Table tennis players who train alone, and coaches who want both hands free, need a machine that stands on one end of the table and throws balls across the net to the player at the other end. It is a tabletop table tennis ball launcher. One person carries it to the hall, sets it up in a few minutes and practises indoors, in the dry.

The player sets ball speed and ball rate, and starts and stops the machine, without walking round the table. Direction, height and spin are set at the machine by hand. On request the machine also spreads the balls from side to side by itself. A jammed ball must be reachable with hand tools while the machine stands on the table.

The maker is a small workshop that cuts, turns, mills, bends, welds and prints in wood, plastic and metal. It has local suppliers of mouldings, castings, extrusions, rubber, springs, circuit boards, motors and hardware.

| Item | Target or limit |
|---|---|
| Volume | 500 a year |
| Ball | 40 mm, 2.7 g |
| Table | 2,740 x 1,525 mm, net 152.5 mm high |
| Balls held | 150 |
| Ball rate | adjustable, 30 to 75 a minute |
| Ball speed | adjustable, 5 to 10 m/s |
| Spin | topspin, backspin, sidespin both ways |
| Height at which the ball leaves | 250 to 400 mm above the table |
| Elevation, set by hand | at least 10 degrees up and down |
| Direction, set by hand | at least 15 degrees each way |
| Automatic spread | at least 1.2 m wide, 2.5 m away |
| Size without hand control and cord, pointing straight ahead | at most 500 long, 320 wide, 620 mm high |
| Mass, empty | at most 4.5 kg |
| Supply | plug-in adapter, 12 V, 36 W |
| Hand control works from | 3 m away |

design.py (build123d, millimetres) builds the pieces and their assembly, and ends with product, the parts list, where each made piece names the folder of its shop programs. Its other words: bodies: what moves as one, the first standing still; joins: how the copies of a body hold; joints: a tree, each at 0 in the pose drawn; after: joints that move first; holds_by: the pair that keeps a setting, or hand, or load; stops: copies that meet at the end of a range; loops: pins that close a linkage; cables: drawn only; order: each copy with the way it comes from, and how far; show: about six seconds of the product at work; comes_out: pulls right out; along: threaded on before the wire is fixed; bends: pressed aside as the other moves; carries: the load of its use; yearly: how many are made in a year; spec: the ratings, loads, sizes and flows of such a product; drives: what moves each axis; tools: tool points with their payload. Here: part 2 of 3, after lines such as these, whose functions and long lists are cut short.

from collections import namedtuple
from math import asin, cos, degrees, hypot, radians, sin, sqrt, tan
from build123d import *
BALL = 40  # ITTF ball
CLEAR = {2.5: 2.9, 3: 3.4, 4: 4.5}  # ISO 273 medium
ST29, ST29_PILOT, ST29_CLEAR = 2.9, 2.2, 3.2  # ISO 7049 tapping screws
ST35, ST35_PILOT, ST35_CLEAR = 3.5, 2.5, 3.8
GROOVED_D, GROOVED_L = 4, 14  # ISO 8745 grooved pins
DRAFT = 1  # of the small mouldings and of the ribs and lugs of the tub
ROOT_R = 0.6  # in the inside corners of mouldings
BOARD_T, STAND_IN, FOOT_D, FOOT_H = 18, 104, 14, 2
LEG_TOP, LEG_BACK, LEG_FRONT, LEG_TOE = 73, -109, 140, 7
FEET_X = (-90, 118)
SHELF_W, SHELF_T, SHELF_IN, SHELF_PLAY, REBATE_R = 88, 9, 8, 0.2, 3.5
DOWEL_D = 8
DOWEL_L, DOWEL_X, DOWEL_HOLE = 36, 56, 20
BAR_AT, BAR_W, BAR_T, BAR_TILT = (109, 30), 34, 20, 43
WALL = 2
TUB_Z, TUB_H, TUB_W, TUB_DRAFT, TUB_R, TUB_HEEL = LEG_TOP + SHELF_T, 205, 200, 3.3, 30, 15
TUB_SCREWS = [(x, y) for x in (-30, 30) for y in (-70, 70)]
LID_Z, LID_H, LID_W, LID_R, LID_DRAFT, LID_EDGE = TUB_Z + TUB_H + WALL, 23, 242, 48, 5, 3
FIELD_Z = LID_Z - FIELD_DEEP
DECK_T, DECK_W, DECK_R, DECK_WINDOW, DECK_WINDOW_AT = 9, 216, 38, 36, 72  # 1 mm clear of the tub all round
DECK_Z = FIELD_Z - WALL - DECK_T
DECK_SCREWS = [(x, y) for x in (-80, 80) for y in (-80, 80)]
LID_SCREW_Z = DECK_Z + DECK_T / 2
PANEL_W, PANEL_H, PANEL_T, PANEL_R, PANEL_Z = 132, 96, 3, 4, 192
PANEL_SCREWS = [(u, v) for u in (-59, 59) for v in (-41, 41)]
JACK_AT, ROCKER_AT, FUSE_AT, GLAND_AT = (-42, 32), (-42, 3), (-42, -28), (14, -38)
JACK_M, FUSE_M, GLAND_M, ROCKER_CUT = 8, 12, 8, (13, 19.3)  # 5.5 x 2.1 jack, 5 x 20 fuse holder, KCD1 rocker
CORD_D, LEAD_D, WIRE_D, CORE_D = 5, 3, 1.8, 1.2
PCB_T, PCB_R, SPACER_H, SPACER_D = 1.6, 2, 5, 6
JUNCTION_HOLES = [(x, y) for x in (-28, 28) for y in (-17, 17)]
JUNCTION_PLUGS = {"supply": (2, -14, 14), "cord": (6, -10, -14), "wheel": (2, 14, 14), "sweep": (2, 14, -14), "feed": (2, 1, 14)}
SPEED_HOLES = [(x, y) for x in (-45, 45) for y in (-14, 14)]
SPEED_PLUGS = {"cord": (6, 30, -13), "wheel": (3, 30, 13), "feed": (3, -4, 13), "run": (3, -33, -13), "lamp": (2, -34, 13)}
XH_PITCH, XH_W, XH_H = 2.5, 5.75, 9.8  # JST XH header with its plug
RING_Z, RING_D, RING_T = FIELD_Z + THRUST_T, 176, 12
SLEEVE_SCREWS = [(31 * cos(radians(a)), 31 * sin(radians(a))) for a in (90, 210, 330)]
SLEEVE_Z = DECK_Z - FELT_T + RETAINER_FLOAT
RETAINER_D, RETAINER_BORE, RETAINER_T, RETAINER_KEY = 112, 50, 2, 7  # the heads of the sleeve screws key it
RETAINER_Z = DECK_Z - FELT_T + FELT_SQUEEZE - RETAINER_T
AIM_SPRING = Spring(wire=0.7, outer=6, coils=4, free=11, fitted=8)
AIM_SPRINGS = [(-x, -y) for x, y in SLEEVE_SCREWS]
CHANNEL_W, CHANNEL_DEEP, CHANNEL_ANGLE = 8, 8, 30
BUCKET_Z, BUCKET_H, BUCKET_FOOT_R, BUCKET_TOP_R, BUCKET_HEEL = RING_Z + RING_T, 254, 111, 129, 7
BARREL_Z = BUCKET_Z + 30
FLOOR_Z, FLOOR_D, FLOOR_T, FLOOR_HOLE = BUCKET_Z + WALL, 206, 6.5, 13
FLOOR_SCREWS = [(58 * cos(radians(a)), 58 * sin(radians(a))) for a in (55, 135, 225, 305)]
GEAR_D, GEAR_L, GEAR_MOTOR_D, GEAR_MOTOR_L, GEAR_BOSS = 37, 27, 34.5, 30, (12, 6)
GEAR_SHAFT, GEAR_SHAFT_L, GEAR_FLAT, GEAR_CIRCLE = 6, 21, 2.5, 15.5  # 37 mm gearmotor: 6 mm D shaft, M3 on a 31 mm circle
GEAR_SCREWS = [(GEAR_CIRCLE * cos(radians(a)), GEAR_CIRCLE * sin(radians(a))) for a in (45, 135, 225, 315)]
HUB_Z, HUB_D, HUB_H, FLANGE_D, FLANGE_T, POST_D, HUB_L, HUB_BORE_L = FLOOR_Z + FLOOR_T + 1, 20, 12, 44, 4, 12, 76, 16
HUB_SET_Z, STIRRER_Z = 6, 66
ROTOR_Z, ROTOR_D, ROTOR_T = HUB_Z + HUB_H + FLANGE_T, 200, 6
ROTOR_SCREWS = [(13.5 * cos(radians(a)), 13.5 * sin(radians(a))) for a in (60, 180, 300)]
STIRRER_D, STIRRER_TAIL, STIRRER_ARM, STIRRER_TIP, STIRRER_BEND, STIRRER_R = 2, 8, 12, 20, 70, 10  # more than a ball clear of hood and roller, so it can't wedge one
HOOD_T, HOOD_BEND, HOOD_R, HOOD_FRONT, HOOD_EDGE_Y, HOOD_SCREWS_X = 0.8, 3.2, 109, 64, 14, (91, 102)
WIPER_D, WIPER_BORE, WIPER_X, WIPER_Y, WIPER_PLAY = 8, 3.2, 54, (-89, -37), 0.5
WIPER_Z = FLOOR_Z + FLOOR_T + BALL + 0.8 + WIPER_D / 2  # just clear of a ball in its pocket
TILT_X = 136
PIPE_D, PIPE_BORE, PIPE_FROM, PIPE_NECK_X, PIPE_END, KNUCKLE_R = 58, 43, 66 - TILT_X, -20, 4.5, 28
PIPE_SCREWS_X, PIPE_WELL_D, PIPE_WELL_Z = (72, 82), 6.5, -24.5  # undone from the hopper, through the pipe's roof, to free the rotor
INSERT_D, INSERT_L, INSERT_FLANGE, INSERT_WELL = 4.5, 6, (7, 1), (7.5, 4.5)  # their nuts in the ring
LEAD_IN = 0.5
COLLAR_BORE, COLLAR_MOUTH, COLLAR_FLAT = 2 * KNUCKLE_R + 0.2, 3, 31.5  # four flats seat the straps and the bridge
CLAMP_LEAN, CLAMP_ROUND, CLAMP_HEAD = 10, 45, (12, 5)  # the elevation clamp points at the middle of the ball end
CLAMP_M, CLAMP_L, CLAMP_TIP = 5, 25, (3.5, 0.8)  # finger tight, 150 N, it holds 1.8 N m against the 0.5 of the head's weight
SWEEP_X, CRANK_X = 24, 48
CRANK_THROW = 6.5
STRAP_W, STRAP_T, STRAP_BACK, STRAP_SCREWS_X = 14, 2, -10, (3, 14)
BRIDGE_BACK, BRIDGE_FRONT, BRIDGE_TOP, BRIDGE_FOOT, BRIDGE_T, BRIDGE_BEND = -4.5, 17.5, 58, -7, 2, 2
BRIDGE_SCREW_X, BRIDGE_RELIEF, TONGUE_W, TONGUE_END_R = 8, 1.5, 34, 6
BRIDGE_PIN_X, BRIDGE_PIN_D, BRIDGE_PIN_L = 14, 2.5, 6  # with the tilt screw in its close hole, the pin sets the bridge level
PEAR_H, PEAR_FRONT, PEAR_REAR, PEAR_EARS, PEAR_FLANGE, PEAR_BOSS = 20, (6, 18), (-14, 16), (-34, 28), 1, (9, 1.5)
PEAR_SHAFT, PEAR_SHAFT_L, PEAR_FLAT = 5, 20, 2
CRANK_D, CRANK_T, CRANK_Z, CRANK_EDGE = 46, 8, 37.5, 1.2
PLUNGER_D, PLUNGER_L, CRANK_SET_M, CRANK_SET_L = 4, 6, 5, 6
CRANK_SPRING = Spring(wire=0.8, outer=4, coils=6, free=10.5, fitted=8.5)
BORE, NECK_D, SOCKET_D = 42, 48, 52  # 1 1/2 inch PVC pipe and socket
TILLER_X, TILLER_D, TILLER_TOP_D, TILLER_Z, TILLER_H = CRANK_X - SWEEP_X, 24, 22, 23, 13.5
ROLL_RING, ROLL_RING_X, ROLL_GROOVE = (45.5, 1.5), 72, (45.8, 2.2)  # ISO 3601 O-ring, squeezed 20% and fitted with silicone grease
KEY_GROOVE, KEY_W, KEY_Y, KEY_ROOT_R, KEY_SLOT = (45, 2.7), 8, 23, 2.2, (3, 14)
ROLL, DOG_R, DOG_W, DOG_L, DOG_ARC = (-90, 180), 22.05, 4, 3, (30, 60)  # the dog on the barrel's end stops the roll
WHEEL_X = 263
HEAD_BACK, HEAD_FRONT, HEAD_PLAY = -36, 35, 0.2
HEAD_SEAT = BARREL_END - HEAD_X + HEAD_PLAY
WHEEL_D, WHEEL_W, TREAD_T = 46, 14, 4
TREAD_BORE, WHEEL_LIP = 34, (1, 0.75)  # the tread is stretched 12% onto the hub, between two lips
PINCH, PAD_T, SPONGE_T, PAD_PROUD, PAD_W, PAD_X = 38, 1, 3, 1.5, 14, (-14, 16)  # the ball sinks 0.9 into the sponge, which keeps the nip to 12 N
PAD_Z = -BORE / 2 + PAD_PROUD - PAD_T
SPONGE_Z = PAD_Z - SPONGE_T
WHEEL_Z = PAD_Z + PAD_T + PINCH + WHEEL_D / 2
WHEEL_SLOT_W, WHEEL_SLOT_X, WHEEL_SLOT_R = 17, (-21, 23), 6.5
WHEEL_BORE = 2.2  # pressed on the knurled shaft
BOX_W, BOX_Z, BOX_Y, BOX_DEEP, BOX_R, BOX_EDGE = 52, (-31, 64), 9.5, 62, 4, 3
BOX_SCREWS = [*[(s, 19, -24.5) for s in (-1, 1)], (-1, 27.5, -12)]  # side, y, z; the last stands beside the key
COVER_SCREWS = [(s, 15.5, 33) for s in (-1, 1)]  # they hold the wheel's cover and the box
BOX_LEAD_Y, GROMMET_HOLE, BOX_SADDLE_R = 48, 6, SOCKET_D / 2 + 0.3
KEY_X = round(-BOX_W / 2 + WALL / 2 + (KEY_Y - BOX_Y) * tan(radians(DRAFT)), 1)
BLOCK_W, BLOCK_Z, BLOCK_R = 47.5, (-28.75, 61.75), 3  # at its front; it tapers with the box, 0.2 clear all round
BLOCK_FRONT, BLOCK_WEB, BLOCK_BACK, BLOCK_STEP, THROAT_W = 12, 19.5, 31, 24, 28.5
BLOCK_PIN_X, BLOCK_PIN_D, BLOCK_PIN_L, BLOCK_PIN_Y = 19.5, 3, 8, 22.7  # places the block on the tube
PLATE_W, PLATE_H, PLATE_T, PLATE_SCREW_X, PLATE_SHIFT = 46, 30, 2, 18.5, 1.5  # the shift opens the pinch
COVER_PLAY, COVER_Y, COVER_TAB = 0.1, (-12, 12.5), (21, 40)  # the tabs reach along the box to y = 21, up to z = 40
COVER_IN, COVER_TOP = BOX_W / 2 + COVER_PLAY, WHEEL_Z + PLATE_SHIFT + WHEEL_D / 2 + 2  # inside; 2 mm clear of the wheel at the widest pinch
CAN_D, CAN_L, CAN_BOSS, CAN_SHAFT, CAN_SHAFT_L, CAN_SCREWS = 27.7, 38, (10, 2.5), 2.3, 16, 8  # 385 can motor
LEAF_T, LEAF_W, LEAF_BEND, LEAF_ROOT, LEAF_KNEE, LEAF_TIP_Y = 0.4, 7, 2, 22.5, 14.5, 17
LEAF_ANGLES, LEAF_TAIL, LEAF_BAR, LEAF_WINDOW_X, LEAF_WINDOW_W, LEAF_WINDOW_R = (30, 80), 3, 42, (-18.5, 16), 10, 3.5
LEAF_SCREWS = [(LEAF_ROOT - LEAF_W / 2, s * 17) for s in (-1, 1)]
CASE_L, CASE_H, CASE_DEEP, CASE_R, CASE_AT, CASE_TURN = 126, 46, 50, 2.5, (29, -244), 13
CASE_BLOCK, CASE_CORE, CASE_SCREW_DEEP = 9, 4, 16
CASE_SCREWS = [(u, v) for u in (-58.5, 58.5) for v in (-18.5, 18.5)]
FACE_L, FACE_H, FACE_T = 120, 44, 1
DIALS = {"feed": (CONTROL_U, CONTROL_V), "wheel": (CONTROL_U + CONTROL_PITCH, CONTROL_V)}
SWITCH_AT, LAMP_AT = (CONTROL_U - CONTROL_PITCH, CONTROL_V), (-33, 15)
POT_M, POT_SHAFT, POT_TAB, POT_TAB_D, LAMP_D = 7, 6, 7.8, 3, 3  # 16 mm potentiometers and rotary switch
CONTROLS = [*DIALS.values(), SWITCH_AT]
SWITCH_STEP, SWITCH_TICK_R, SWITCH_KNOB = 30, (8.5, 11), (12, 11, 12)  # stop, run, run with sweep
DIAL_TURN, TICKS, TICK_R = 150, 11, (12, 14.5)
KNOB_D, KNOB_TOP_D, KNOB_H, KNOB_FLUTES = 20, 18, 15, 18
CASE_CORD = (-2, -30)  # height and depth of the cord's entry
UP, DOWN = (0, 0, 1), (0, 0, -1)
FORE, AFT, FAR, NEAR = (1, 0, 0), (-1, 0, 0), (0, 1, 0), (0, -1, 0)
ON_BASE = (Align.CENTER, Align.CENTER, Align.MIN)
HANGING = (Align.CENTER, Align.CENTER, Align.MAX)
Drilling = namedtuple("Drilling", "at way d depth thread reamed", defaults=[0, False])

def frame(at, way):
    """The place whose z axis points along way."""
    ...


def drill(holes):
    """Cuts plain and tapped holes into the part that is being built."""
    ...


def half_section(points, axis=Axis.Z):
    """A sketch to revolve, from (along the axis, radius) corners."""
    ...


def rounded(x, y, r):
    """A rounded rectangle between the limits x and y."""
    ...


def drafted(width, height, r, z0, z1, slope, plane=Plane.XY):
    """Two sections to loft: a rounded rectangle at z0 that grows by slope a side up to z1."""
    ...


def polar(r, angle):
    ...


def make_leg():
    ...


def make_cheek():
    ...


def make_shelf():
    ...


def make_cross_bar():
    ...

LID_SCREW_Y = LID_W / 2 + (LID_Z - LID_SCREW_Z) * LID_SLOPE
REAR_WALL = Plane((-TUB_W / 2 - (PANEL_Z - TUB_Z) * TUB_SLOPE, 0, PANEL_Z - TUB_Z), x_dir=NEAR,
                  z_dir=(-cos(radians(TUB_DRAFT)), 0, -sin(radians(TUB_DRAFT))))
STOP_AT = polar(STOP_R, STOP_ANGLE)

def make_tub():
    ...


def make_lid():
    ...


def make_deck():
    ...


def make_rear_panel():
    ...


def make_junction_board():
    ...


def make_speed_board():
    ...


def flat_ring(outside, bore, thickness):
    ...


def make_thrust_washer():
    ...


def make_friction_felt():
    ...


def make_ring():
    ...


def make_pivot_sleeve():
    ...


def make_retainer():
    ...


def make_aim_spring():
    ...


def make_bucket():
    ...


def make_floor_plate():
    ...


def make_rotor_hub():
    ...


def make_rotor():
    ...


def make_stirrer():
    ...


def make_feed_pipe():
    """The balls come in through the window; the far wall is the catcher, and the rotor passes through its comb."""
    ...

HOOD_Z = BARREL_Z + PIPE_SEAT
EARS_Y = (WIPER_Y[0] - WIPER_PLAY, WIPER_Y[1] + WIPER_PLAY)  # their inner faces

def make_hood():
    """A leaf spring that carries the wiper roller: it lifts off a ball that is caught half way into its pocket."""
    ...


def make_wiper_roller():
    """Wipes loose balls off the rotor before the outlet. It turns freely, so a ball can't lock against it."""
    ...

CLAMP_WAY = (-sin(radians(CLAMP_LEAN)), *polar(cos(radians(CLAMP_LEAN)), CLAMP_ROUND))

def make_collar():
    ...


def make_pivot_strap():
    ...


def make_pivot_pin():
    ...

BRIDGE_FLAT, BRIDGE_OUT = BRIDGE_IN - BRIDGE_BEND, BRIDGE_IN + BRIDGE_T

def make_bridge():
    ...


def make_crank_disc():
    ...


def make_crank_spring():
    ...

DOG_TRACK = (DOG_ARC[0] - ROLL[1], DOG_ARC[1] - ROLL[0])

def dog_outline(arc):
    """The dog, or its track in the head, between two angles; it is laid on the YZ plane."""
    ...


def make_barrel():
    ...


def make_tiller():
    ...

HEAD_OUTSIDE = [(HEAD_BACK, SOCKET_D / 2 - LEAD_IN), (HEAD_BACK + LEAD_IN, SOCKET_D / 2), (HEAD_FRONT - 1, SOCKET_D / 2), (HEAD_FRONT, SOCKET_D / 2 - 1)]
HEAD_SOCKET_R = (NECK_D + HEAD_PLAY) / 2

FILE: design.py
HEAD_INSIDE = [(HEAD_FRONT, BORE / 2 + 2), (HEAD_FRONT - 12, BORE / 2), (HEAD_SEAT + LEAD_IN, BORE / 2), (HEAD_SEAT, BORE / 2 + LEAD_IN), (HEAD_SEAT, HEAD_SOCKET_R),
               (HEAD_BACK + 1.5, HEAD_SOCKET_R), (HEAD_BACK, HEAD_SOCKET_R + 0.6)]
TRACK_END = HEAD_SEAT + DOG_L + HEAD_PLAY


def wheel_slot():
    return rounded(WHEEL_SLOT_X, (-WHEEL_SLOT_W / 2, WHEEL_SLOT_W / 2), WHEEL_SLOT_R)


def pad_outline(play=0.0):
    with BuildSketch() as sketch:
        with Locations((sum(PAD_X) / 2, 0)):
            SlotOverall(PAD_X[1] - PAD_X[0] + play, PAD_W + play)
    return sketch.sketch


def leaf_window():
    return rounded(LEAF_WINDOW_X, (-LEAF_WINDOW_W / 2, LEAF_WINDOW_W / 2), LEAF_WINDOW_R)


def key_slot():
    with BuildSketch() as sketch:
        with Locations((KEY_X, 0)):
            SlotOverall(KEY_SLOT[1], KEY_SLOT[0], rotation=90)
    return sketch.sketch


def make_head_tube():
    with BuildPart() as tube:
        revolve(half_section(HEAD_OUTSIDE + HEAD_INSIDE, Axis.X), Axis.X)
        extrude(wheel_slot(), SOCKET_D, mode=Mode.SUBTRACT)
        extrude(pad_outline(0.2), SPONGE_Z, mode=Mode.SUBTRACT)
        drill([Drilling((BLOCK_PIN_X, BLOCK_PIN_Y, 0), FAR, BLOCK_PIN_D - 0.05, BLOCK_PIN_L)])
        for window in (leaf_window(), key_slot()):
            extrude(Plane.XZ * window, SOCKET_D, dir=FAR, mode=Mode.SUBTRACT)
        extrude(Plane.YZ.offset(HEAD_SEAT) * dog_outline(DOG_TRACK), TRACK_END - HEAD_SEAT, dir=FORE, mode=Mode.SUBTRACT)
    return tube.part


def make_pad():
    with BuildPart() as pad:
        extrude(pad_outline(), PAD_T)
    return pad.part


def make_pad_sponge():
    """Bat sponge, some 200 kPa at a quarter squeezed."""
    with BuildPart() as sponge:
        extrude(pad_outline(), SPONGE_T)
    return sponge.part


SADDLE_R = SOCKET_D / 2 + 0.05
BLOCK_SIDE_HOLES = [Drilling((s * BLOCK_W / 2, y, z), (-s, 0, 0), ST29_PILOT, 9.5) for s, y, z in BOX_SCREWS + COVER_SCREWS]


def block_outline(y):
    inset = (y - BLOCK_FRONT) * tan(radians(DRAFT))
    return rounded((inset - BLOCK_W / 2, BLOCK_W / 2 - inset), (BLOCK_Z[0] + inset, BLOCK_Z[1] - inset), BLOCK_R - inset)


def block_throat():
    with BuildSketch() as sketch:
        SlotCenterPoint((0, BLOCK_Z[1]), (0, WHEEL_Z), THROAT_W)
    return sketch.sketch


def plate_slots():
    """They set the pinch between wheel and pad."""
    with BuildSketch() as sketch:
        with Locations((0, WHEEL_Z + PLATE_SHIFT / 2)), GridLocations(2 * PLATE_SCREW_X, 0, 2, 1):
            SlotCenterToCenter(PLATE_SHIFT, CLEAR[3], rotation=90)
    return sketch.sketch


def make_motor_block():
    with BuildPart() as block:
        extrude(Plane.XZ.offset(-BLOCK_FRONT) * block_outline(BLOCK_FRONT), BLOCK_BACK - BLOCK_FRONT, dir=FAR, taper=DRAFT)
        with Locations((0, BLOCK_WEB, BLOCK_STEP)):
            Box(BOX_W, BLOCK_BACK, BLOCK_Z[1], align=(Align.CENTER, Align.MIN, Align.MIN), mode=Mode.SUBTRACT)
        Cylinder(SADDLE_R, BOX_W, rotation=(0, 90, 0), mode=Mode.SUBTRACT)
        for cut in (block_throat(), leaf_window(), plate_slots()):
            extrude(Plane.XZ * cut, BLOCK_BACK, dir=FAR, mode=Mode.SUBTRACT)
        drill(Drilling((x, 0, z), FAR, ST29_PILOT, BLOCK_BACK) for x, z in LEAF_SCREWS)
        drill([Drilling((BLOCK_PIN_X, 0, 0), FAR, BLOCK_PIN_D + 0.05, BLOCK_BACK)])
        drill(BLOCK_SIDE_HOLES)
    return block.part


PLATE_HOLES = [Drilling((s * PLATE_SCREW_X, 0, PLATE_T), DOWN, 3, PLATE_T + 3, PLATE_T + 1) for s in (-1, 1)]


def plate_outline():
    with BuildSketch() as sketch:
        RectangleRounded(PLATE_W, PLATE_H, 2)
        Circle(CAN_BOSS[0] / 2 + 0.1, mode=Mode.SUBTRACT)
        with GridLocations(2 * CAN_SCREWS, 0, 2, 1):
            Circle(CLEAR[2.5] / 2, mode=Mode.SUBTRACT)
    return sketch.sketch


def make_motor_plate():
    """Lies on the wheel's side of the block, so that the shaft reaches past the line of the ball."""
    with BuildPart() as plate:
        extrude(plate_outline(), PLATE_T)
        drill(PLATE_HOLES)
    return plate.part


LEAF_R = LEAF_BEND + LEAF_T / 2
LEAF_LEG = round((BLOCK_BACK - LEAF_TIP_Y - 2 * LEAF_R * (1 - cos(radians(LEAF_ANGLES[0])))) / sin(radians(LEAF_ANGLES[0])), 1)


def leaf_bar():
    with BuildSketch() as sketch:
        add(rounded((LEAF_ROOT - LEAF_W, LEAF_ROOT), (-LEAF_BAR / 2, LEAF_BAR / 2), 1))
        with Locations(LEAF_SCREWS):
            Circle(ST29_CLEAR / 2, mode=Mode.SUBTRACT)
    return sketch.sketch


def make_retaining_leaf():
    """Holds the first ball of the queue back from the wheel, on an arm too flat to lock; z = 0 is its seat."""
    with BuildPart() as leaf:
        with BuildSketch(Plane.XZ):
            with BuildLine():
                root = Line((LEAF_ROOT, LEAF_T / 2), (LEAF_KNEE, LEAF_T / 2))
                knee = JernArc(root @ 1, root % 1, LEAF_R, LEAF_ANGLES[0])
                arm = Line(knee @ 1, knee @ 1 + (knee % 1) * LEAF_LEG)
                nose = JernArc(arm @ 1, arm % 1, LEAF_R, -LEAF_ANGLES[1])
                Line(nose @ 1, nose @ 1 + (nose % 1) * LEAF_TAIL)
            trace(line_width=LEAF_T)
        extrude(amount=LEAF_W / 2, both=True)
        extrude(leaf_bar(), LEAF_T, dir=UP)
    return leaf.part


HUB_R = WHEEL_D / 2 - TREAD_T
LIP_R, TREAD_W = HUB_R + WHEEL_LIP[1], WHEEL_W - 2 * WHEEL_LIP[0]
WHEEL_INSIDE = [(WHEEL_W / 2, WHEEL_BORE / 2 + 0.3), (WHEEL_W / 2 - 0.3, WHEEL_BORE / 2), (-WHEEL_W / 2, WHEEL_BORE / 2)]


def make_wheel_hub():
    with BuildPart() as hub:
        revolve(half_section([(-WHEEL_W / 2, LIP_R), (-TREAD_W / 2, LIP_R), (-TREAD_W / 2, HUB_R), (TREAD_W / 2, HUB_R), (TREAD_W / 2, LIP_R), (WHEEL_W / 2, LIP_R), *WHEEL_INSIDE]))
    return hub.part


def make_tread():
    """70 Shore A, with its bore as cut. Stretched on, it grips the hub almost to top speed; it is bonded with primer and cyanoacrylate, and trued to size on the hub."""
    return flat_ring(WHEEL_D, TREAD_BORE, TREAD_W)


BOX_SLOPE = tan(radians(DRAFT))
BOX_MOUTH = Plane((0, 0, sum(BOX_Z) / 2), x_dir=FORE, z_dir=FAR)


def box_wall(y):
    """How far the motor box's walls have leant in at y."""
    return (y - BOX_Y) * BOX_SLOPE


BOX_HOLES = [*[Drilling((s * BOX_W / 2, y, z), (-s, 0, 0), ST29_CLEAR, 4) for s, y, z in BOX_SCREWS + COVER_SCREWS],
             Drilling((0, BOX_LEAD_Y, BOX_Z[0]), UP, GROMMET_HOLE, 6)]


def motor_box_envelope():
    with BuildPart() as body:
        loft(drafted(BOX_W, BOX_Z[1] - BOX_Z[0], BOX_R + 1, BOX_Y, BOX_Y + BOX_DEEP, -BOX_SLOPE, BOX_MOUTH))
        fillet(body.edges().group_by(Axis.Y)[-1], BOX_EDGE)
    return body.part


def motor_box_moulding():
    """The plain project box, before it is cut and drilled."""
    with BuildPart() as box:
        add(motor_box_envelope())
        with BuildPart(mode=Mode.SUBTRACT) as room:
            loft(drafted(BOX_W - 2 * WALL, BOX_Z[1] - BOX_Z[0] - 2 * WALL, BOX_R + 1 - WALL, BOX_Y, BOX_Y + BOX_DEEP - WALL, -BOX_SLOPE, BOX_MOUTH))
            fillet(room.edges().group_by(Axis.Y)[-1], BOX_EDGE - WALL)
    return box.part


def box_saddle(keyed):
    """The cut for the head tube, on the YZ plane."""
    with BuildSketch() as sketch:
        Circle(BOX_SADDLE_R)
        if keyed:
            with Locations((KEY_Y, 0)):
                Rectangle(KEY_W, KEY_W, align=(Align.MIN, Align.CENTER), mode=Mode.SUBTRACT)
            fillet(sketch.vertices().group_by(Axis.X)[-1], KEY_ROOT_R)
    return sketch.sketch


def make_motor_box():
    """Straddles the head tube; the key left in its rear wall runs in the barrel's groove and keeps the head on."""
    with BuildPart() as box:
        add(motor_box_moulding())
        for way in (FORE, AFT):
            extrude(Plane.YZ * box_saddle(way == AFT), BOX_W, dir=way, mode=Mode.SUBTRACT)
        drill(BOX_HOLES)
    return box.part


COVER_HOLES = [Drilling((s * (COVER_IN + WALL), y, z), (-s, 0, 0), ST29_CLEAR, 4) for s, y, z in COVER_SCREWS]


def cover_outline():
    """The cover from the side, with its tabs; it is laid on the YZ plane."""
    (near, far), (tab_y, tab_z), top = COVER_Y, COVER_TAB, COVER_TOP + WALL
    with BuildSketch() as sketch:
        Polygon((near, 0), (tab_y, 0), (tab_y, tab_z), (far, tab_z), (far, top), (near, top), align=None)
    return sketch.sketch


def cover_room():
    """Room for the wheel, with a step down to a lip that lies on the motor box."""
    near, mouth, lip = COVER_Y[0] + WALL, BOX_Y - COVER_PLAY, BOX_Z[1] + COVER_PLAY
    with BuildSketch() as sketch:
        Polygon((near, -1), (BOX_W, -1), (BOX_W, lip), (mouth, lip), (mouth, COVER_TOP), (near, COVER_TOP), align=None)
    return sketch.sketch


def make_wheel_cover():
    """Keeps fingers and hair off the wheel above the head tube."""
    with BuildPart() as cover:
        extrude(Plane.YZ.offset(-COVER_IN - WALL) * cover_outline(), 2 * (COVER_IN + WALL), dir=FORE)
        fillet(cover.edges().group_by(Axis.Z)[-1], 1.5)
        extrude(Plane.YZ.offset(-COVER_IN) * cover_room(), 2 * COVER_IN, dir=FORE, mode=Mode.SUBTRACT)
        Cylinder(BOX_SADDLE_R, 2 * BOX_W, rotation=(0, 90, 0), mode=Mode.SUBTRACT)
        drill(COVER_HOLES)
    return cover.part


# ---------------------------------------------------------------- control box
CASE_SIDE = Plane((CASE_L / 2 - CASE_CORD[1] * BOX_SLOPE, *CASE_CORD), x_dir=FAR, z_dir=(cos(radians(DRAFT)), 0, sin(radians(DRAFT))))
FACE_HOLES = [*[(p, POT_M + 0.2) for p in CONTROLS], (LAMP_AT, LAMP_D + 0.1)]
CASE_HOLES = [*[Drilling((*p, 0), DOWN, d, 8) for p, d in FACE_HOLES],
              *[Drilling((u - POT_TAB, v, 0), DOWN, POT_TAB_D, 5) for u, v in CONTROLS],
              Drilling(tuple(CASE_SIDE.origin), tuple(-CASE_SIDE.z_dir), GLAND_M + 0.2, 6)]


def control_case_envelope():
    """The outside, with the cores that keep the corner posts thin-walled; z = 0 is the front."""
    with BuildPart() as body:
        loft(drafted(CASE_L, CASE_H, CASE_R, 0, -CASE_DEEP, -BOX_SLOPE))
        with Locations([(u * 0.98, v) for u, v in CASE_SCREWS]):
            Cone(CASE_CORE / 2 - 0.3, CASE_CORE / 2, CASE_DEEP - CASE_SCREW_DEEP - WALL, align=HANGING, mode=Mode.SUBTRACT)
    return body.part


def control_case_moulding():
    grow = WALL * BOX_SLOPE - WALL
    with BuildPart() as case:
        add(control_case_envelope())
        with BuildPart(mode=Mode.SUBTRACT) as room:
            loft(drafted(CASE_L + 2 * grow, CASE_H + 2 * grow, 1, -WALL, -CASE_DEEP, -BOX_SLOPE))
            for u, v in CASE_SCREWS:
                corner = Plane((CASE_L / 2 * u / abs(u), CASE_H / 2 * v / abs(v), 0))
                loft(drafted(2 * CASE_BLOCK, 2 * CASE_BLOCK - 2, 4, 0, -CASE_DEEP, BOX_SLOPE / 2, corner), mode=Mode.SUBTRACT)
            fillet(room.edges().filter_by(lambda e: (e @ 0).Z > -CASE_DEEP / 2 or (e @ 1).Z > -CASE_DEEP / 2), ROOT_R)
        with Locations([(*p, -CASE_DEEP) for p in CASE_SCREWS]):
            Cone(ST29_PILOT / 2 + 0.1, ST29_PILOT / 2 - 0.05, CASE_SCREW_DEEP, align=ON_BASE, mode=Mode.SUBTRACT)
    return case.part


def make_control_case():
    with BuildPart() as case:
        add(control_case_moulding())
        drill(CASE_HOLES)
    return case.part


def make_control_back():
    with BuildPart() as back:
        with BuildSketch():
            RectangleRounded(CASE_L + 1.5, CASE_H + 1.5, CASE_R + 0.75)
            with Locations(CASE_SCREWS + SPEED_HOLES):
                Circle(ST29_CLEAR / 2, mode=Mode.SUBTRACT)
        extrude(amount=WALL)
    return back.part


def dial_ticks():
    """From and to of each engraved tick."""
    angles = [90 - DIAL_TURN + k * 2 * DIAL_TURN / (TICKS - 1) for k in range(TICKS)]
    ticks = [*[(at, a, TICK_R) for at in DIALS.values() for a in angles], *[(SWITCH_AT, 90 - k * SWITCH_STEP, SWITCH_TICK_R) for k in range(3)]]
    return [[(u + polar(r, a)[0], v + polar(r, a)[1]) for r in radii] for (u, v), a, radii in ticks]


def make_faceplate():
    with BuildPart() as plate:
        with BuildSketch():
            RectangleRounded(FACE_L, FACE_H, 1)
            for at, d in FACE_HOLES:
                with Locations(at):
                    Circle(d / 2, mode=Mode.SUBTRACT)
        extrude(amount=FACE_T)
        with BuildSketch(Plane.XY.offset(FACE_T)):
            for a, b in dial_ticks():
                SlotCenterPoint(((a[0] + b[0]) / 2, (a[1] + b[1]) / 2), b, 0.3)
        extrude(amount=-0.3, mode=Mode.SUBTRACT)
    return plate.part


# ---------------------------------------------------------------- bought parts
def stack(*steps, bore=0):
    """A round part from (z0, z1, diameter) steps."""
    with BuildPart() as part:
        for z0, z1, d in steps:
            with Locations((0, 0, z0)):
                Cylinder(d / 2, z1 - z0, align=ON_BASE)
        if bore:
            Hole(bore / 2)
    return part.part


def make_screw(d, length, head_d, head_h, point=0):
    """Pan head with a cross recess; a tapping screw has a point."""
    tip = [(-length, 0.1 * d), (point - length, d / 2)] if point else [(-length, 0.38 * d), (0.12 * d - length, d / 2)]
    with BuildPart() as screw:
        revolve(half_section([(-length, 0), *tip, (0, d / 2), (0, head_d / 2), (0.45 * head_h, head_d / 2), (0.8 * head_h, 0.42 * head_d), (head_h, 0.29 * head_d), (head_h, 0)]))
        with Locations((0, 0, head_h)):
            for turn in (0, 90):
                Box(0.5 * head_d, 0.12 * head_d, head_h, rotation=(0, 0, turn), mode=Mode.SUBTRACT)
    return screw.part


def make_countersunk_screw(d, length, head_d, point=0):
    with BuildPart() as screw:
        revolve(half_section([(-length, 0), (-length, 0.05 * d if point else 0.4 * d), (max(point, 0.1 * d) - length, d / 2), ((d - head_d) / 2, d / 2), (0, head_d / 2), (0, 0)]))
    return screw.part


def make_nut(d, flats, height):
    with BuildPart() as nut:
        with BuildSketch():
            RegularPolygon(flats / 2, 6, major_radius=False)
            Circle(d / 2, mode=Mode.SUBTRACT)
        extrude(amount=height)
    return nut.part


def make_lock_nut():
    with BuildPart() as nut:
        add(make_nut(3, 5.5, 2.4))
        add(stack((2.4, 4, 4.8), bore=3))
    return nut.part


def make_cap_screw(d, length, head_d, key):
    with BuildPart() as screw:
        add(stack((-length, 0, d), (0, d, head_d)))
        with BuildSketch(Plane.XY.offset(d)):
            RegularPolygon(key / 2, 6, major_radius=False)
        extrude(amount=-d / 2, mode=Mode.SUBTRACT)
    return screw.part


def make_thumb_screw():
    """z = 0 is its nylon tip."""
    (tip_d, tip_l), (head_d, head_h) = CLAMP_TIP, CLAMP_HEAD
    with BuildPart() as screw:
        add(stack((0, tip_l, tip_d), (tip_l, CLAMP_L, CLAMP_M), (CLAMP_L, CLAMP_L + head_h, head_d)))
        fillet(screw.edges().sort_by(Axis.Z)[-1], 1.5)
        with Locations((0, 0, CLAMP_L)), PolarLocations(head_d / 2 + 0.2, KNOB_FLUTES, 10):
            Cylinder(0.6, head_h, align=ON_BASE, mode=Mode.SUBTRACT)
    return screw.part


def make_o_ring(bore, cord):
    with BuildPart() as ring:
        Torus((bore + cord) / 2, cord / 2)
    return ring.part


def make_dowel(d, length, lead):
    with BuildPart() as pin:
        Cylinder(d / 2, length, align=ON_BASE)
        chamfer(pin.edges().filter_by(GeomType.CIRCLE), lead)
    return pin.part


def make_grooved_pin():
    """The ridges of its upper half bite into a hole of the nominal size."""
    r, half = GROOVED_D / 2, GROOVED_L / 2
    with BuildPart() as pin:
        revolve(half_section([(0, 0), (0, r - 0.4), (0.4, r), (half, r), (half + 1, r + 0.04), (GROOVED_L, r + 0.04), (GROOVED_L, 0)]))
    return pin.part


def make_flat_shaft(d, z0, z1, flat, flat_from):
    with BuildPart() as shaft:
        with Locations((0, 0, z0)):
            Cylinder(d / 2 - 0.015, z1 - z0, align=ON_BASE)
        with Locations((flat, 0, flat_from)):
            Box(d, d, z1, align=(Align.MIN, Align.CENTER, Align.MIN), mode=Mode.SUBTRACT)
    return shaft.part


SHAFT_IN, MOTOR_THREAD, FEED_TAGS = 10, 6, 22


def make_feed_motor():
    back = -GEAR_L - GEAR_MOTOR_L
    with BuildPart() as motor:
        add(stack((-GEAR_L, 0, GEAR_D), (back, -GEAR_L, GEAR_MOTOR_D), (back - 3, back, 10), (0, GEAR_BOSS[1], GEAR_BOSS[0])))
        with Locations((0, 0, back)), GridLocations(FEED_TAGS, 0, 2, 1):
            Box(0.6, 3, 5, align=HANGING)
        drill([Drilling((0, 0, -SHAFT_IN), UP, GEAR_SHAFT + 0.05, GEAR_SHAFT_L), *[Drilling((*p, 0), DOWN, 3, MOTOR_THREAD) for p in GEAR_SCREWS]])
    return motor.part


def make_sweep_motor():
    """Pear-shaped gearmotor; z = 0 is the face of its flange, and the shaft points down."""
    with BuildPart() as motor:
        with BuildSketch():
            with Locations([(x, 0) for x in PEAR_EARS]):
                Circle(4.5)
            with Locations([(x, 0) for x in (PEAR_REAR[0], PEAR_FRONT[0])]):
                Circle(PEAR_REAR[1])
            make_hull()
            with Locations([(x, 0) for x in PEAR_EARS]):
                Circle(CLEAR[3] / 2, mode=Mode.SUBTRACT)
        extrude(amount=PEAR_FLANGE)
        for (x, r), height in ((PEAR_FRONT, PEAR_H - 1), (PEAR_REAR, PEAR_H + 1)):
            with BuildPart() as lobe:
                with Locations((x, 0, 0)):
                    Cylinder(r, height, align=ON_BASE)
                fillet(lobe.edges().sort_by(Axis.Z)[-1], 1.5)
        Cylinder(PEAR_BOSS[0] / 2, PEAR_BOSS[1], align=HANGING)
        drill([Drilling((0, 0, SHAFT_IN), DOWN, PEAR_SHAFT + 0.05, PEAR_SHAFT_L)])
    return motor.part


def make_wheel_motor():
    with BuildPart() as motor:
        add(stack((-CAN_L, 0, CAN_D), (-CAN_L - 2.5, -CAN_L, CAN_BOSS[0]), (0, CAN_BOSS[1], CAN_BOSS[0])))
        with Locations((0, 0, -CAN_L)), GridLocations(20, 0, 2, 1):
            Box(0.6, 3, 5, align=HANGING)
        drill([Drilling((0, 0, -SHAFT_IN), UP, CAN_SHAFT + 0.04, CAN_SHAFT_L), *[Drilling((s * CAN_SCREWS, 0, 0), DOWN, 2.5, 4) for s in (-1, 1)]])
    return motor.part


def make_rocker():
    with BuildPart() as switch:
        Box(21, 15, 2, align=ON_BASE)
        Box(19, 12.7, 11, align=HANGING)
        with Locations((0, 0, -11)), GridLocations(7, 0, 2, 1):
            Box(0.8, 4.8, 6, align=HANGING)
        with BuildSketch(Plane.XZ):
            Polygon((-8.3, 2), (8.3, 2), (8.3, 5), (-8.3, 3), align=None)
        extrude(amount=5, both=True)
    return switch.part


def make_jack():
    with BuildPart() as jack:
        add(stack((-13, -8, 6.5), (-8, 0, JACK_M), (0, 2, 10)))
        drill([Drilling((0, 0, 2), DOWN, 5.6, 11)])
        add(stack((-9, 1, 2.1)))
    return jack.part


def make_gland():
    with BuildPart() as gland:
        revolve(half_section([(-8, CORD_D / 2), (-8, GLAND_M / 2), (0, GLAND_M / 2), (0, 5.5), (2, 5.5), (2, 4.5), (15, 3.75), (15, CORD_D / 2)]))
    return gland.part


def make_plug(poles):
    with BuildPart() as plug:
        Box(XH_PITCH * (poles + 1) - 0.1, XH_W, XH_H - 2.8, align=ON_BASE)
        Box(XH_PITCH * poles + 0.7, XH_W - 1.7, XH_H, align=ON_BASE)
    return plug.part


def make_lamp():
    with BuildPart() as lamp:
        add(stack((0, 1, 3.8), (1, 5.2, LAMP_D)))
        fillet(lamp.edges().sort_by(Axis.Z)[-1], 1.4)
        with GridLocations(XH_PITCH, 0, 2, 1):
            Box(0.5, 0.5, 4, align=HANGING)
    return lamp.part


def make_potentiometer():
    """z = 0 is the face that bears on the panel; the lugs point along +y."""
    with BuildPart() as pot:
        add(stack((-9, 0, 17), (0, 7, POT_M)))
        with Locations((0, 10, -2)):
            Box(15, 8, 1.2)
        with Locations((-POT_TAB, 0, 0)):
            Box(1.2, 2.4, 1.8, align=ON_BASE)
        drill([Drilling((0, 0, -4), UP, POT_SHAFT + 0.05, 12)])
    return pot.part


def make_knob():
    with BuildPart() as knob:
        revolve(half_section([(0, 0), (0, KNOB_D / 2), (2.5, KNOB_D / 2), (3.5, KNOB_D / 2 - 0.7), (KNOB_H - 1, KNOB_TOP_D / 2), (KNOB_H, KNOB_TOP_D / 2 - 1), (KNOB_H, 0)]))
        with Locations((0, 0, 4)), PolarLocations(KNOB_D / 2 - 0.4, KNOB_FLUTES):
            Cylinder(1.2, KNOB_H, align=ON_BASE, mode=Mode.SUBTRACT)
        with Locations((0, 6, KNOB_H)):
            Box(0.8, 7, 1, mode=Mode.SUBTRACT)
        drill([Drilling((0, 0, 0), UP, 15, 4), Drilling((0, 0, 0), UP, POT_SHAFT - 0.05, 12)])
    return knob.part


def make_switch_knob():
    d, top_d, h = SWITCH_KNOB
    with BuildPart() as knob:
        Cone(d / 2, top_d / 2, h, align=ON_BASE)
        chamfer(knob.edges().sort_by(Axis.Z)[-1], 0.8)
        with Locations((0, 4, h)):
            Box(0.8, 5, 1, mode=Mode.SUBTRACT)
        drill([Drilling((0, 0, 0), UP, POT_SHAFT - 0.05, h - 1.5)])
    return knob.part


def make_ball():
    with BuildPart() as ball:
        Sphere(BALL / 2)
        Sphere(BALL / 2 - 0.4, mode=Mode.SUBTRACT)
    return ball.part


# ---------------------------------------------------------------- places
STANDING = Rot(90, 0, 0)
ALONG_X = Rot(0, 90, 0)
TUB = Pos(0, 0, TUB_Z)
PANEL = TUB * REAR_WALL.location
JUNCTION = Pos(0, 0, TUB_Z + WALL + SPACER_H)
ROOT = Pos(TILT_X, 0, BARREL_Z)
BARREL = ROOT * Pos(SWEEP_X, 0, 0)
CRANK = ROOT * Pos(CRANK_X, 0, 0)
HEAD = Pos(WHEEL_X, 0, BARREL_Z)
WHEEL = HEAD * Pos(0, 0, WHEEL_Z) * Rot(-90, 0, 0)
CAN = HEAD * Pos(0, BLOCK_FRONT, WHEEL_Z) * Rot(90, 0, 0)
CASE = Pos(*CASE_AT, CASE_H / 2) * Rot(0, 0, CASE_TURN) * Rot(90 + DRAFT, 0, 0)
SPEED = CASE * Pos(0, 0, SPACER_H - CASE_DEEP)
GROMMET = HEAD * Pos(0, BOX_LEAD_Y, BOX_Z[0] + box_wall(BOX_LEAD_Y)) * Rot(DRAFT, 0, 0)
LEAD_PLUG_Z, LEAD_PLUG_L = -40, 22
SWEEP_PLUG, SWEEP_PLUG_L = Rot(0, 0, CHANNEL_ANGLE) * Pos(118, -2, 320), 16
WIPER = Pos(WIPER_X, 0, WIPER_Z) * Rot(-90, 0, 0)
CLAMP = ROOT * frame(tuple(KNUCKLE_R * v for v in CLAMP_WAY), CLAMP_WAY)
PLUNGER = CRANK * frame((0, PEAR_FLAT, CRANK_Z + CRANK_T / 2), FAR)
SHOT_X = ROTOR_D / 2 + 3.5 * BALL - WHEEL_X  # the fourth ball of the queue, which the rim of the rotor holds
STAND_OUT = STAND_IN + BOARD_T
SIDES = (-1, 1)

if __name__ == "__main__":
    leg, cheek, strap, pivot_pin = make_leg(), make_cheek(), make_pivot_strap(), make_pivot_pin()
    dowel, foot = make_dowel(DOWEL_D, DOWEL_L, 0.5), stack((-FOOT_H, 0, FOOT_D))
    st29 = {n: make_screw(ST29, n, 5.5, 2.4, 2.3) for n in (9.5, 13, 16, 25)}
    st35 = make_screw(ST35, 22, 6.6, 2.9, 2.8)
    m3 = {n: make_screw(3, n, 5.6, 2.4) for n in (5, 6, 8, 10, 12, 20)}
    m4, m25 = {n: make_screw(4, n, 8, 3.1) for n in (12, 20)}, make_screw(2.5, 5, 5, 2.1)
    sunk_m3, wood_screw = make_countersunk_screw(3, 10, 6.7), make_countersunk_screw(3.5, 16, 7, 4.2)
    m3_nut, m4_nut, m7_nut, m8_nut, m12_nut = make_nut(3, 5.5, 2.4), make_nut(4, 7, 3.2), make_nut(POT_M, 10, 2), make_nut(8, 11, 2.5), make_nut(12, 15, 2.5)
    m3_washer, m4_washer, spacer = stack((0, 0.5, 7), bore=3.2), stack((0, 0.8, 9), bore=4.3), stack((0, SPACER_H, SPACER_D), bore=3.2)
    m4_set, aim_spring, bridge_pin = stack((-8, 0, 4)), make_aim_spring(), make_dowel(BRIDGE_PIN_D, BRIDGE_PIN_L, 0.3)
    insert = stack((-INSERT_FLANGE[1], 0, INSERT_FLANGE[0]), (0, INSERT_L, INSERT_D), bore=3)
    plugs = {n: make_plug(n) for n in (2, 3, 6)}
    gland, pot, knob, pot_shaft = make_gland(), make_potentiometer(), make_knob(), stack((-4, 16, POT_SHAFT))
    grooved_pin, lock_nut = make_grooved_pin(), make_lock_nut()
    assembly = Compound(children=[
        *[Pos(0, y, 0) * STANDING * leg for y in (-STAND_IN, STAND_OUT)],  # Leg
        *[Rot(0, 0, a) * Pos(0, STAND_OUT, LEG_TOP) * STANDING * cheek for a in (180, 0)],  # Cheek
        Pos(0, 0, LEG_TOP) * make_shelf(),  # Shelf-1
        Pos(BAR_AT[0], 0, BAR_AT[1]) * Rot(0, BAR_TILT, 0) * STANDING * make_cross_bar(),  # Cross bar-1
        *[frame((BAR_AT[0], s * STAND_OUT, BAR_AT[1]), (0, -s, 0)) * dowel for s in SIDES],  # Dowel
        *[Pos(x, s * (STAND_IN + BOARD_T / 2), LEG_TOP - DOWEL_L / 2) * dowel for s in SIDES for x in (-DOWEL_X, DOWEL_X)],  # Dowel
        *[Pos(x, s * (STAND_IN + BOARD_T / 2), FOOT_H) * foot for s in SIDES for x in FEET_X],  # Foot pad

        TUB * make_tub(),  # Tub-1
        *[TUB * Pos(*p, z) * m4_washer for z in (WALL, -SHELF_T - 0.8) for p in TUB_SCREWS],  # Tub washer
        *[TUB * Pos(*p, WALL + 0.8) * m4[20] for p in TUB_SCREWS],  # Tub screw
        *[TUB * Pos(*p, -SHELF_T - 0.8 - 3.2) * m4_nut for p in TUB_SCREWS],  # Nut M4
        *[TUB * Pos(*p, WALL) * spacer for p in JUNCTION_HOLES],  # Spacer
        JUNCTION * make_junction_board(),  # Junction board-1
        *[JUNCTION * Pos(*p, PCB_T) * st29[16] for p in JUNCTION_HOLES],  # Board screw
        PANEL * make_rear_panel(),  # Rear panel-1
        *[PANEL * Pos(*p, PANEL_T) * m3[10] for p in PANEL_SCREWS],  # Panel screw
        *[PANEL * Pos(*p, -WALL - 0.5) * m3_washer for p in PANEL_SCREWS],  # Panel washer
        *[PANEL * Pos(*p, -WALL - 0.5 - 2.4) * m3_nut for p in PANEL_SCREWS],  # Nut M3
        PANEL * Pos(*JACK_AT, PANEL_T) * make_jack(),  # Power jack-1
        PANEL * Pos(*ROCKER_AT, PANEL_T) * Rot(0, 0, 90) * make_rocker(),  # Power switch-1
        PANEL * Pos(*FUSE_AT, PANEL_T) * stack((-24, -10, 10), (-10, 0, FUSE_M), (0, 3, 18), (3, 17, 16)),  # Fuse holder-1
        PANEL * Pos(*GLAND_AT, PANEL_T) * gland,  # Cord grip-1
        *[PANEL * Pos(*p, -2.5) * m8_nut for p in (JACK_AT, GLAND_AT)],  # Panel nut M8
        PANEL * Pos(*FUSE_AT, -2.5) * m12_nut,  # Panel nut M12-1

        Pos(0, 0, LID_Z) * make_lid(),  # Lid-1
        Pos(0, 0, DECK_Z) * make_deck(),  # Deck-1
        *[Pos(*p, FIELD_Z) * st29[9.5] for p in DECK_SCREWS],  # Deck screw
        *[frame((0, s * (LID_SCREW_Y + 0.2), LID_SCREW_Z), (0, s, 0)) * st29[25] for s in SIDES],  # Lid screw
        Pos(*STOP_AT, DECK_Z + DECK_T - GROOVED_L) * grooved_pin,  # Aim stop pin-1
        Pos(0, 0, FIELD_Z) * make_thrust_washer(),  # Thrust washer-1
        Pos(0, 0, RING_Z) * make_ring(),  # Ring-1
        *[Pos(x, 0, RING_Z + INSERT_WELL[1]) * insert for x in PIPE_SCREWS_X],  # Pipe insert
        Pos(0, 0, SLEEVE_Z) * make_pivot_sleeve(),  # Pivot sleeve-1

        *[frame((*p, SLEEVE_Z), DOWN) * st35 for p in SLEEVE_SCREWS],  # Sleeve screw
        Pos(0, 0, RETAINER_Z + RETAINER_T) * make_friction_felt(),  # Friction felt-1
        Pos(0, 0, RETAINER_Z) * make_retainer(),  # Retainer-1
        *[frame((*p, RETAINER_Z), DOWN) * aim_spring for p in AIM_SPRINGS],  # Aim spring
        *[frame((*p, RETAINER_Z - AIM_SPRING.fitted), DOWN) * m3_washer for p in AIM_SPRINGS],  # Spring washer
        *[frame((*p, RETAINER_Z - AIM_SPRING.fitted - 0.5), DOWN) * m3[20] for p in AIM_SPRINGS],  # Retainer screw

        Pos(0, 0, BUCKET_Z) * make_bucket(),  # Bucket-1
        Pos(0, 0, FLOOR_Z) * make_floor_plate(),  # Floor plate-1
        *[Pos(*p, FLOOR_Z + FLOOR_T) * wood_screw for p in FLOOR_SCREWS],  # Floor screw
        Pos(0, 0, FLOOR_Z) * make_feed_motor(),  # Feed motor-1
        Pos(0, 0, FLOOR_Z) * make_flat_shaft(GEAR_SHAFT, -SHAFT_IN, GEAR_SHAFT_L, GEAR_FLAT, 9),  # Feed motor shaft-1
        *[Pos(*p, FLOOR_Z + FLOOR_T) * sunk_m3 for p in GEAR_SCREWS],  # Feed motor screw
        Pos(0, 0, HUB_Z) * make_rotor_hub(),  # Rotor hub-1
        frame((GEAR_FLAT + 8, 0, HUB_Z + HUB_SET_Z), FORE) * m4_set,  # Hub set screw-1
        Pos(0, 0, ROTOR_Z) * make_rotor(),  # Rotor-1
        *[Pos(*p, ROTOR_Z + ROTOR_T) * m3[10] for p in ROTOR_SCREWS],  # Rotor screw
        Pos(0, 0, HUB_Z + STIRRER_Z) * make_stirrer(),  # Stirrer-1
        Pos(0, 0, HUB_Z + STIRRER_Z + STIRRER_D / 2 + 8) * m4_set,  # Hub set screw-2
        ROOT * make_feed_pipe(),  # Feed pipe-1
        *[Pos(x, 0, BARREL_Z + PIPE_WELL_Z) * m3[12] for x in PIPE_SCREWS_X],  # Pipe screw
        Pos(0, 0, HOOD_Z) * make_hood(),  # Hood-1
        *[Pos(x, 0, HOOD_Z + HOOD_T) * m3[6] for x in HOOD_SCREWS_X],  # Hood screw
        WIPER * Pos(0, 0, WIPER_Y[0]) * make_wiper_roller(),  # Wiper roller-1
        WIPER * frame((0, 0, EARS_Y[0] - HOOD_T), DOWN) * make_cap_screw(3, 60, 5.5, 2.5),  # Wiper axle-1
        WIPER * Pos(0, 0, EARS_Y[1] + HOOD_T) * lock_nut,  # Wiper nut-1

        ROOT * make_collar(),  # Collar-1
        CLAMP * make_thumb_screw(),  # Elevation clamp-1
        *[ROOT * frame((0, s * BRIDGE_OUT, 0), (0, s, 0)) * m4_washer for s in SIDES],  # Tilt washer
        *[ROOT * frame((0, s * (BRIDGE_OUT + 0.8), 0), (0, s, 0)) * m4[12] for s in SIDES],  # Tilt screw
        *[ROOT * Rot(a, 0, 0) * Pos(0, 0, COLLAR_FLAT) * strap for a in (180, 0)],  # Pivot strap
        *[ROOT * frame((x, 0, s * (COLLAR_FLAT + STRAP_T)), (0, 0, s)) * m3[5] for s in SIDES for x in STRAP_SCREWS_X],  # Strap screw
        *[BARREL * frame((0, 0, s * COLLAR_FLAT), (0, 0, -s)) * pivot_pin for s in SIDES],  # Pivot pin
        *[BARREL * frame((0, 0, s * (COLLAR_FLAT + STRAP_T)), (0, 0, s)) * m3[10] for s in SIDES],  # Pin screw
        ROOT * make_bridge(),  # Bridge-1
        *[ROOT * frame((BRIDGE_SCREW_X, s * BRIDGE_OUT, 0), (0, s, 0)) * m3[5] for s in SIDES],  # Bridge screw
        *[ROOT * frame((BRIDGE_PIN_X, s * (COLLAR_FLAT - BRIDGE_PIN_L / 2), 0), (0, s, 0)) * bridge_pin for s in SIDES],  # Bridge pin
        CRANK * Pos(0, 0, BRIDGE_TOP) * make_sweep_motor(),  # Sweep motor-1
        CRANK * Pos(0, 0, BRIDGE_TOP) * Rot(0, 0, 90) * Rot(180, 0, 0) * make_flat_shaft(PEAR_SHAFT, -SHAFT_IN, PEAR_SHAFT_L, PEAR_FLAT, 12),  # Sweep motor shaft-1
        *[CRANK * Pos(x, 0, BRIDGE_TOP + PEAR_FLANGE) * m3[8] for x in PEAR_EARS],  # Sweep motor screw
        *[CRANK * frame((x, 0, BRIDGE_TOP - BRIDGE_T), DOWN) * lock_nut for x in PEAR_EARS],  # Lock nut
        CRANK * Pos(0, 0, CRANK_Z) * make_crank_disc(),  # Crank disc-1
        PLUNGER * make_dowel(PLUNGER_D, PLUNGER_L, 0.2),  # Crank plunger-1
        PLUNGER * Pos(0, 0, PLUNGER_L) * make_crank_spring(),  # Crank spring-1
        PLUNGER * Pos(0, 0, PLUNGER_L + CRANK_SPRING.fitted + CRANK_SET_L) * stack((-CRANK_SET_L, 0, CRANK_SET_M)),  # Crank set screw-1
        CRANK * Pos(-CRANK_THROW, 0, CRANK_Z + CRANK_T - GROOVED_L) * grooved_pin,  # Crank pin-1
        SWEEP_PLUG * stack((0, 3, 3.5), (3, SWEEP_PLUG_L - 3, 5), (SWEEP_PLUG_L - 3, SWEEP_PLUG_L, 3.5)),  # Sweep plug-1

        BARREL * make_barrel(),  # Barrel-1
        BARREL * Pos(TILLER_X, 0, TILLER_Z) * make_tiller(),  # Tiller-1
        BARREL * Pos(ROLL_RING_X, 0, 0) * ALONG_X * make_o_ring(*ROLL_RING),  # Roll friction ring-1

        HEAD * make_head_tube(),  # Head tube-1
        HEAD * Pos(0, 0, SPONGE_Z) * make_pad_sponge(),  # Pad sponge-1
        HEAD * Pos(0, 0, PAD_Z) * make_pad(),  # Pad-1
        HEAD * frame((BLOCK_PIN_X, BLOCK_PIN_Y, 0), FAR) * make_dowel(BLOCK_PIN_D, BLOCK_PIN_L, 0.4),  # Block pin-1
        HEAD * make_motor_block(),  # Motor block-1
        HEAD * Pos(0, BLOCK_BACK, 0) * Rot(-90, 0, 0) * make_retaining_leaf(),  # Retaining leaf-1
        *[HEAD * frame((x, BLOCK_BACK + LEAF_T, z), FAR) * st29[9.5] for x, z in LEAF_SCREWS],  # Leaf screw
        CAN * make_motor_plate(),  # Motor plate-1
        CAN * make_wheel_motor(),  # Wheel motor-1
        CAN * stack((-SHAFT_IN, CAN_SHAFT_L, CAN_SHAFT - 0.02)),  # Wheel motor shaft-1
        *[CAN * Pos(s * CAN_SCREWS, 0, PLATE_T) * m25 for s in SIDES],  # Wheel motor screw
        *[HEAD * frame((s * PLATE_SCREW_X, BLOCK_WEB, WHEEL_Z), FAR) * m3_washer for s in SIDES],  # Plate washer
        *[HEAD * frame((s * PLATE_SCREW_X, BLOCK_WEB + 0.5, WHEEL_Z), FAR) * m3[10] for s in SIDES],  # Plate screw
        WHEEL * make_wheel_hub(),  # Wheel hub-1
        WHEEL * Pos(0, 0, -TREAD_W / 2) * make_tread(),  # Tread-1
        HEAD * make_motor_box(),  # Motor box-1
        *[HEAD * frame((s * (BOX_W / 2 - box_wall(y - 2.75)), y, z), (s, 0, 0)) * st29[9.5] for s, y, z in BOX_SCREWS],  # Box screw
        HEAD * make_wheel_cover(),  # Wheel cover-1
        *[HEAD * frame((s * (COVER_IN + WALL), y, z), (s, 0, 0)) * st29[13] for s, y, z in COVER_SCREWS],  # Cover screw
        GROMMET * stack((-1.5, 0, 9), (0, WALL, GROMMET_HOLE), (WALL, WALL + 1.5, 9), bore=LEAD_D),  # Grommet-1
        HEAD * Pos(0, BOX_LEAD_Y, LEAD_PLUG_Z) * stack((-LEAD_PLUG_L, -LEAD_PLUG_L + 4, 5), (-LEAD_PLUG_L + 4, -4, 8), (-4, 0, 5)),  # Lead plug-1
        HEAD * Pos(SHOT_X, 0, (BALL - BORE) / 2) * make_ball(),  # Ball-1

        CASE * make_control_case(),  # Control case-1
        CASE * make_faceplate(),  # Faceplate-1
        CASE * Pos(0, 0, -CASE_DEEP - WALL) * make_control_back(),  # Control back-1
        *[CASE * frame((*p, -CASE_DEEP - WALL), DOWN) * st29[13] for p in CASE_SCREWS],  # Case screw
        *[CASE * Pos(*p, -CASE_DEEP) * spacer for p in SPEED_HOLES],  # Spacer
        SPEED * make_speed_board(),  # Speed board-1
        *[CASE * frame((*p, -CASE_DEEP - WALL), DOWN) * m3[12] for p in SPEED_HOLES],  # Speed board screw
        *[SPEED * Pos(*p, PCB_T) * m3_nut for p in SPEED_HOLES],  # Nut M3
        *[CASE * Pos(*p, -WALL) * pot for p in DIALS.values()],  # Potentiometer
        *[CASE * Pos(*p, -WALL) * pot_shaft for p in DIALS.values()],  # Potentiometer shaft
        *[CASE * Pos(*p, FACE_T) * m7_nut for p in CONTROLS],  # Panel nut M7
        *[CASE * Pos(*p, FACE_T + 1) * knob for p in DIALS.values()],  # Knob
        CASE * Pos(*SWITCH_AT, -WALL) * pot,  # Run switch-1
        CASE * Pos(*SWITCH_AT, -WALL) * pot_shaft,  # Run switch shaft-1
        CASE * Pos(*SWITCH_AT, FACE_T + 4.5) * make_switch_knob(),  # Switch knob-1
        CASE * Pos(*LAMP_AT, -WALL - 1) * make_lamp(),  # Lamp-1
        CASE * CASE_SIDE.location * gland,  # Cord grip-2
        CASE * CASE_SIDE.location * Pos(0, 0, -WALL - 2.5) * m8_nut,  # Panel nut M8-3
        *[board * Pos(x, y, PCB_T) * plugs[2] for board, at in ((JUNCTION, JUNCTION_PLUGS), (SPEED, SPEED_PLUGS)) for n, x, y in at.values() if n == 2],  # Plug 2 way
        *[SPEED * Pos(x, y, PCB_T) * plugs[3] for n, x, y in SPEED_PLUGS.values() if n == 3],  # Plug 3 way
        *[board * Pos(*at["cord"][1:], PCB_T) * plugs[6] for board, at in ((JUNCTION, JUNCTION_PLUGS), (SPEED, SPEED_PLUGS))],  # Plug 6 way
    ])


# ---------------------------------------------------------------- product
def copies(name, *numbers):
    """Copies 1 to n of a piece, or those with the given numbers."""
    return [f"{name}-{k}" for k in (range(1, numbers[0] + 1) if len(numbers) == 1 else numbers)]


def point(place, *at):
    return [round(v, 2) for v in (place * Pos(*at)).position]


def way(place, direction):
    return [round(v, 4) for v in (place * Pos(*direction)).position - place.position]


def put(what, source=None, travel=40):
    what = [what] if isinstance(what, str) else what
    return {"put": what, "from": list(source), "travel": travel} if source else {"put": what}


def cable(d, finish, *stations):
    """Stations are (body, point) or (body, point, heading); a heading left out follows the neighbours."""
    through = []
    for k, (body, at, *heading) in enumerate(stations):
        before, here, after = (Vector(stations[min(max(j, 0), len(stations) - 1)][1]) for j in (k - 1, k, k + 1))
        along = Vector(heading[0]) if heading else sum(((b - a).normalized() for a, b in ((before, here), (here, after)) if a != b), Vector())
        through.append([body, list(at), [round(v, 3) for v in along.normalized()]])
    return {"d": d, "finish": finish, "through": through}


def cores(d, pitch, across, colours, *stations):
    """Single wires side by side; across is the way in which they lie at the first station."""
    wires, across = [{"d": d, "finish": f"{colour} rubber", "through": []} for colour in colours], Vector(across)
    for body, at, along in cable(d, None, *stations)["through"]:
        across = (across - Vector(along) * across.dot(Vector(along))).normalized()
        for k, wire in enumerate(wires):
            wire["through"].append([body, [round(v, 2) for v in Vector(at) + across * pitch * (k - (len(wires) - 1) / 2)], along])
    return wires


def made(folder, material, finish, **more):
    return {"folder": folder, "material": material, "finish": finish, **more}


def bought(name, material, finish, grams, **more):
    return {"bought": name, "material": material, "finish": finish, "grams": grams, **more}


def thread(male, d, pitch, z0, z1, at=(0, 0)):
    return {"male": male, "d": d, "pitch": pitch, "from": [*at, z0], "to": [*at, z1]}


def plug_top(board, plugs, name, side=0):
    """Where the wires enter a plug; side picks a pole of a two-way plug."""
    _, x, y = plugs[name]
    return point(board, x + side * XH_PITCH / 2, y, PCB_T + XH_H)


def channel(r, across, z):
    return point(Rot(0, 0, CHANNEL_ANGLE), r, across, z)


def through_pivot(across):
    """A lead's way along the channel in the ring and down the side of the feed motor."""
    return [*[("hopper", channel(r, across, CHANNEL_Z), CHANNEL_IN) for r in (RING_D / 2, 32)],
            ("hopper", channel(22, across, CHANNEL_Z - 10), DOWN), ("hopper", channel((GEAR_MOTOR_D + LEAD_D) / 2, across, RELIEF_Z), DOWN)]


def service_loop(r):
    """A slack turn in the tub, which lets the lid be lifted off with the plugs in."""
    return [("base", point(Pos(35, 0, 215 - 10 * k) * Rot(0, 0, 90 - 60 * k), r, 0, 0)) for k in range(7)]


BLACK, BLACK_PAINT, BLUE, LID_BLUE, WHITE = "#17171a plastic", "#1c1a1c paint", "#2f55b4 plastic", "#2585d8 plastic", "#e4e2e6 plastic"
FEED_MOTOR = "37 mm gear motor 12 V 25 rpm 0.3 A, 150:1, 6 mm D shaft"
SWEEP_MOTOR = "pear-shaped gear motor 12 V 10 rpm 0.1 A, 5 mm D shaft"
WHEEL_MOTOR = "RS-385 DC motor 12 V 12000 rpm 1.5 A, knurled 2.3 mm shaft"
RUN_SWITCH = "rotary switch 17 mm, 2 poles, 3 positions, 0.3 A, knurled 6 mm shaft"
POT = "potentiometer 16 mm 10k linear, knurled 6 mm shaft"
REAR, FACE, CASE_RIGHT = way(PANEL, UP), way(CASE, UP), way(CASE * CASE_SIDE.location, UP)
INTO_TUB, CASE_BACK, CASE_LEFT = ([-v for v in w] for w in (REAR, FACE, CASE_RIGHT))
CHANNEL_Z, CHANNEL_IN, RELIEF_Z = RING_Z + CHANNEL_DEEP - 3, way(Rot(0, 0, CHANNEL_ANGLE), AFT), FLOOR_Z - GEAR_L - GEAR_MOTOR_L / 2
BIGHT = [(136, 26, 291.5), (122, 37, 291.5), (114, 52, 291), (110, 63, 291), (101, 68, 291), (92, 63, 291), (92, 52, 291), (101, 43, 291), (100, 35, 291)]  # radius, angle, height
FEED_TAGS_Z = FLOOR_Z - GEAR_L - GEAR_MOTOR_L - 5

# The control cord lies tied in a hank: (x, y, layer) on the table, from the box to the stand
TIE_AT, TWINE_D = (201, -74), 2
TIE_R = 1.5 * CORD_D + TWINE_D / 2
TIE_Z = TIE_R + TWINE_D / 2
TIED = [(TIE_AT[0] + u, TIE_AT[1], round((TIE_Z + v) / CORD_D - 0.5, 2)) for u, v in [(0, 0), *[polar(CORD_D, a) for a in range(0, 360, 60)]]]
HANK = [(139, -181, 2), (164, -163, 1), (182, -139, 1), (194, -108, 1), TIED[4], (178, -48, 1), (160, -28, 0), (145, 2, 0), (142, 33, 0), (154, 68, 0), (179, 85, 0),
        (208, 73, 0), (224, 38, 0), (223, -6, 0), TIED[1], (234, -124, 0), (242, -162, 0), (240, -193, 0), (228, -216, 0), (210, -224, 0), (192, -216, 0), (180, -194, 0),
        (177, -158, 0), (184, -114, 0), TIED[5], (205, -29, 0), (205, 14, 0), (199, 47, 0), (185, 58, 0), (173, 35, 0), (179, -3, 0), TIED[2], (228, -98, 1), (242, -125, 1),
        (253, -155, 0), (255, -184, 0), (242, -202, 1), (227, -190, 1), (213, -172, 0), (196, -166, 0), (189, -148, 0), (199, -107, 0), TIED[6], (212, -22, 0), (213, 30, 0),
        (200, 57, 1), (182, 64, 1), (166, 39, 1), (172, -10, 1), TIED[0], (213, -110, 0), (215, -147, 0), (224, -170, 1), (235, -154, 2), (230, -122, 2), TIED[3],
        (178, -32, 3), (162, 24, 2), (151, 60, 1), (130, 78, 0), (100, 74, 0), (50, 72, 0)]
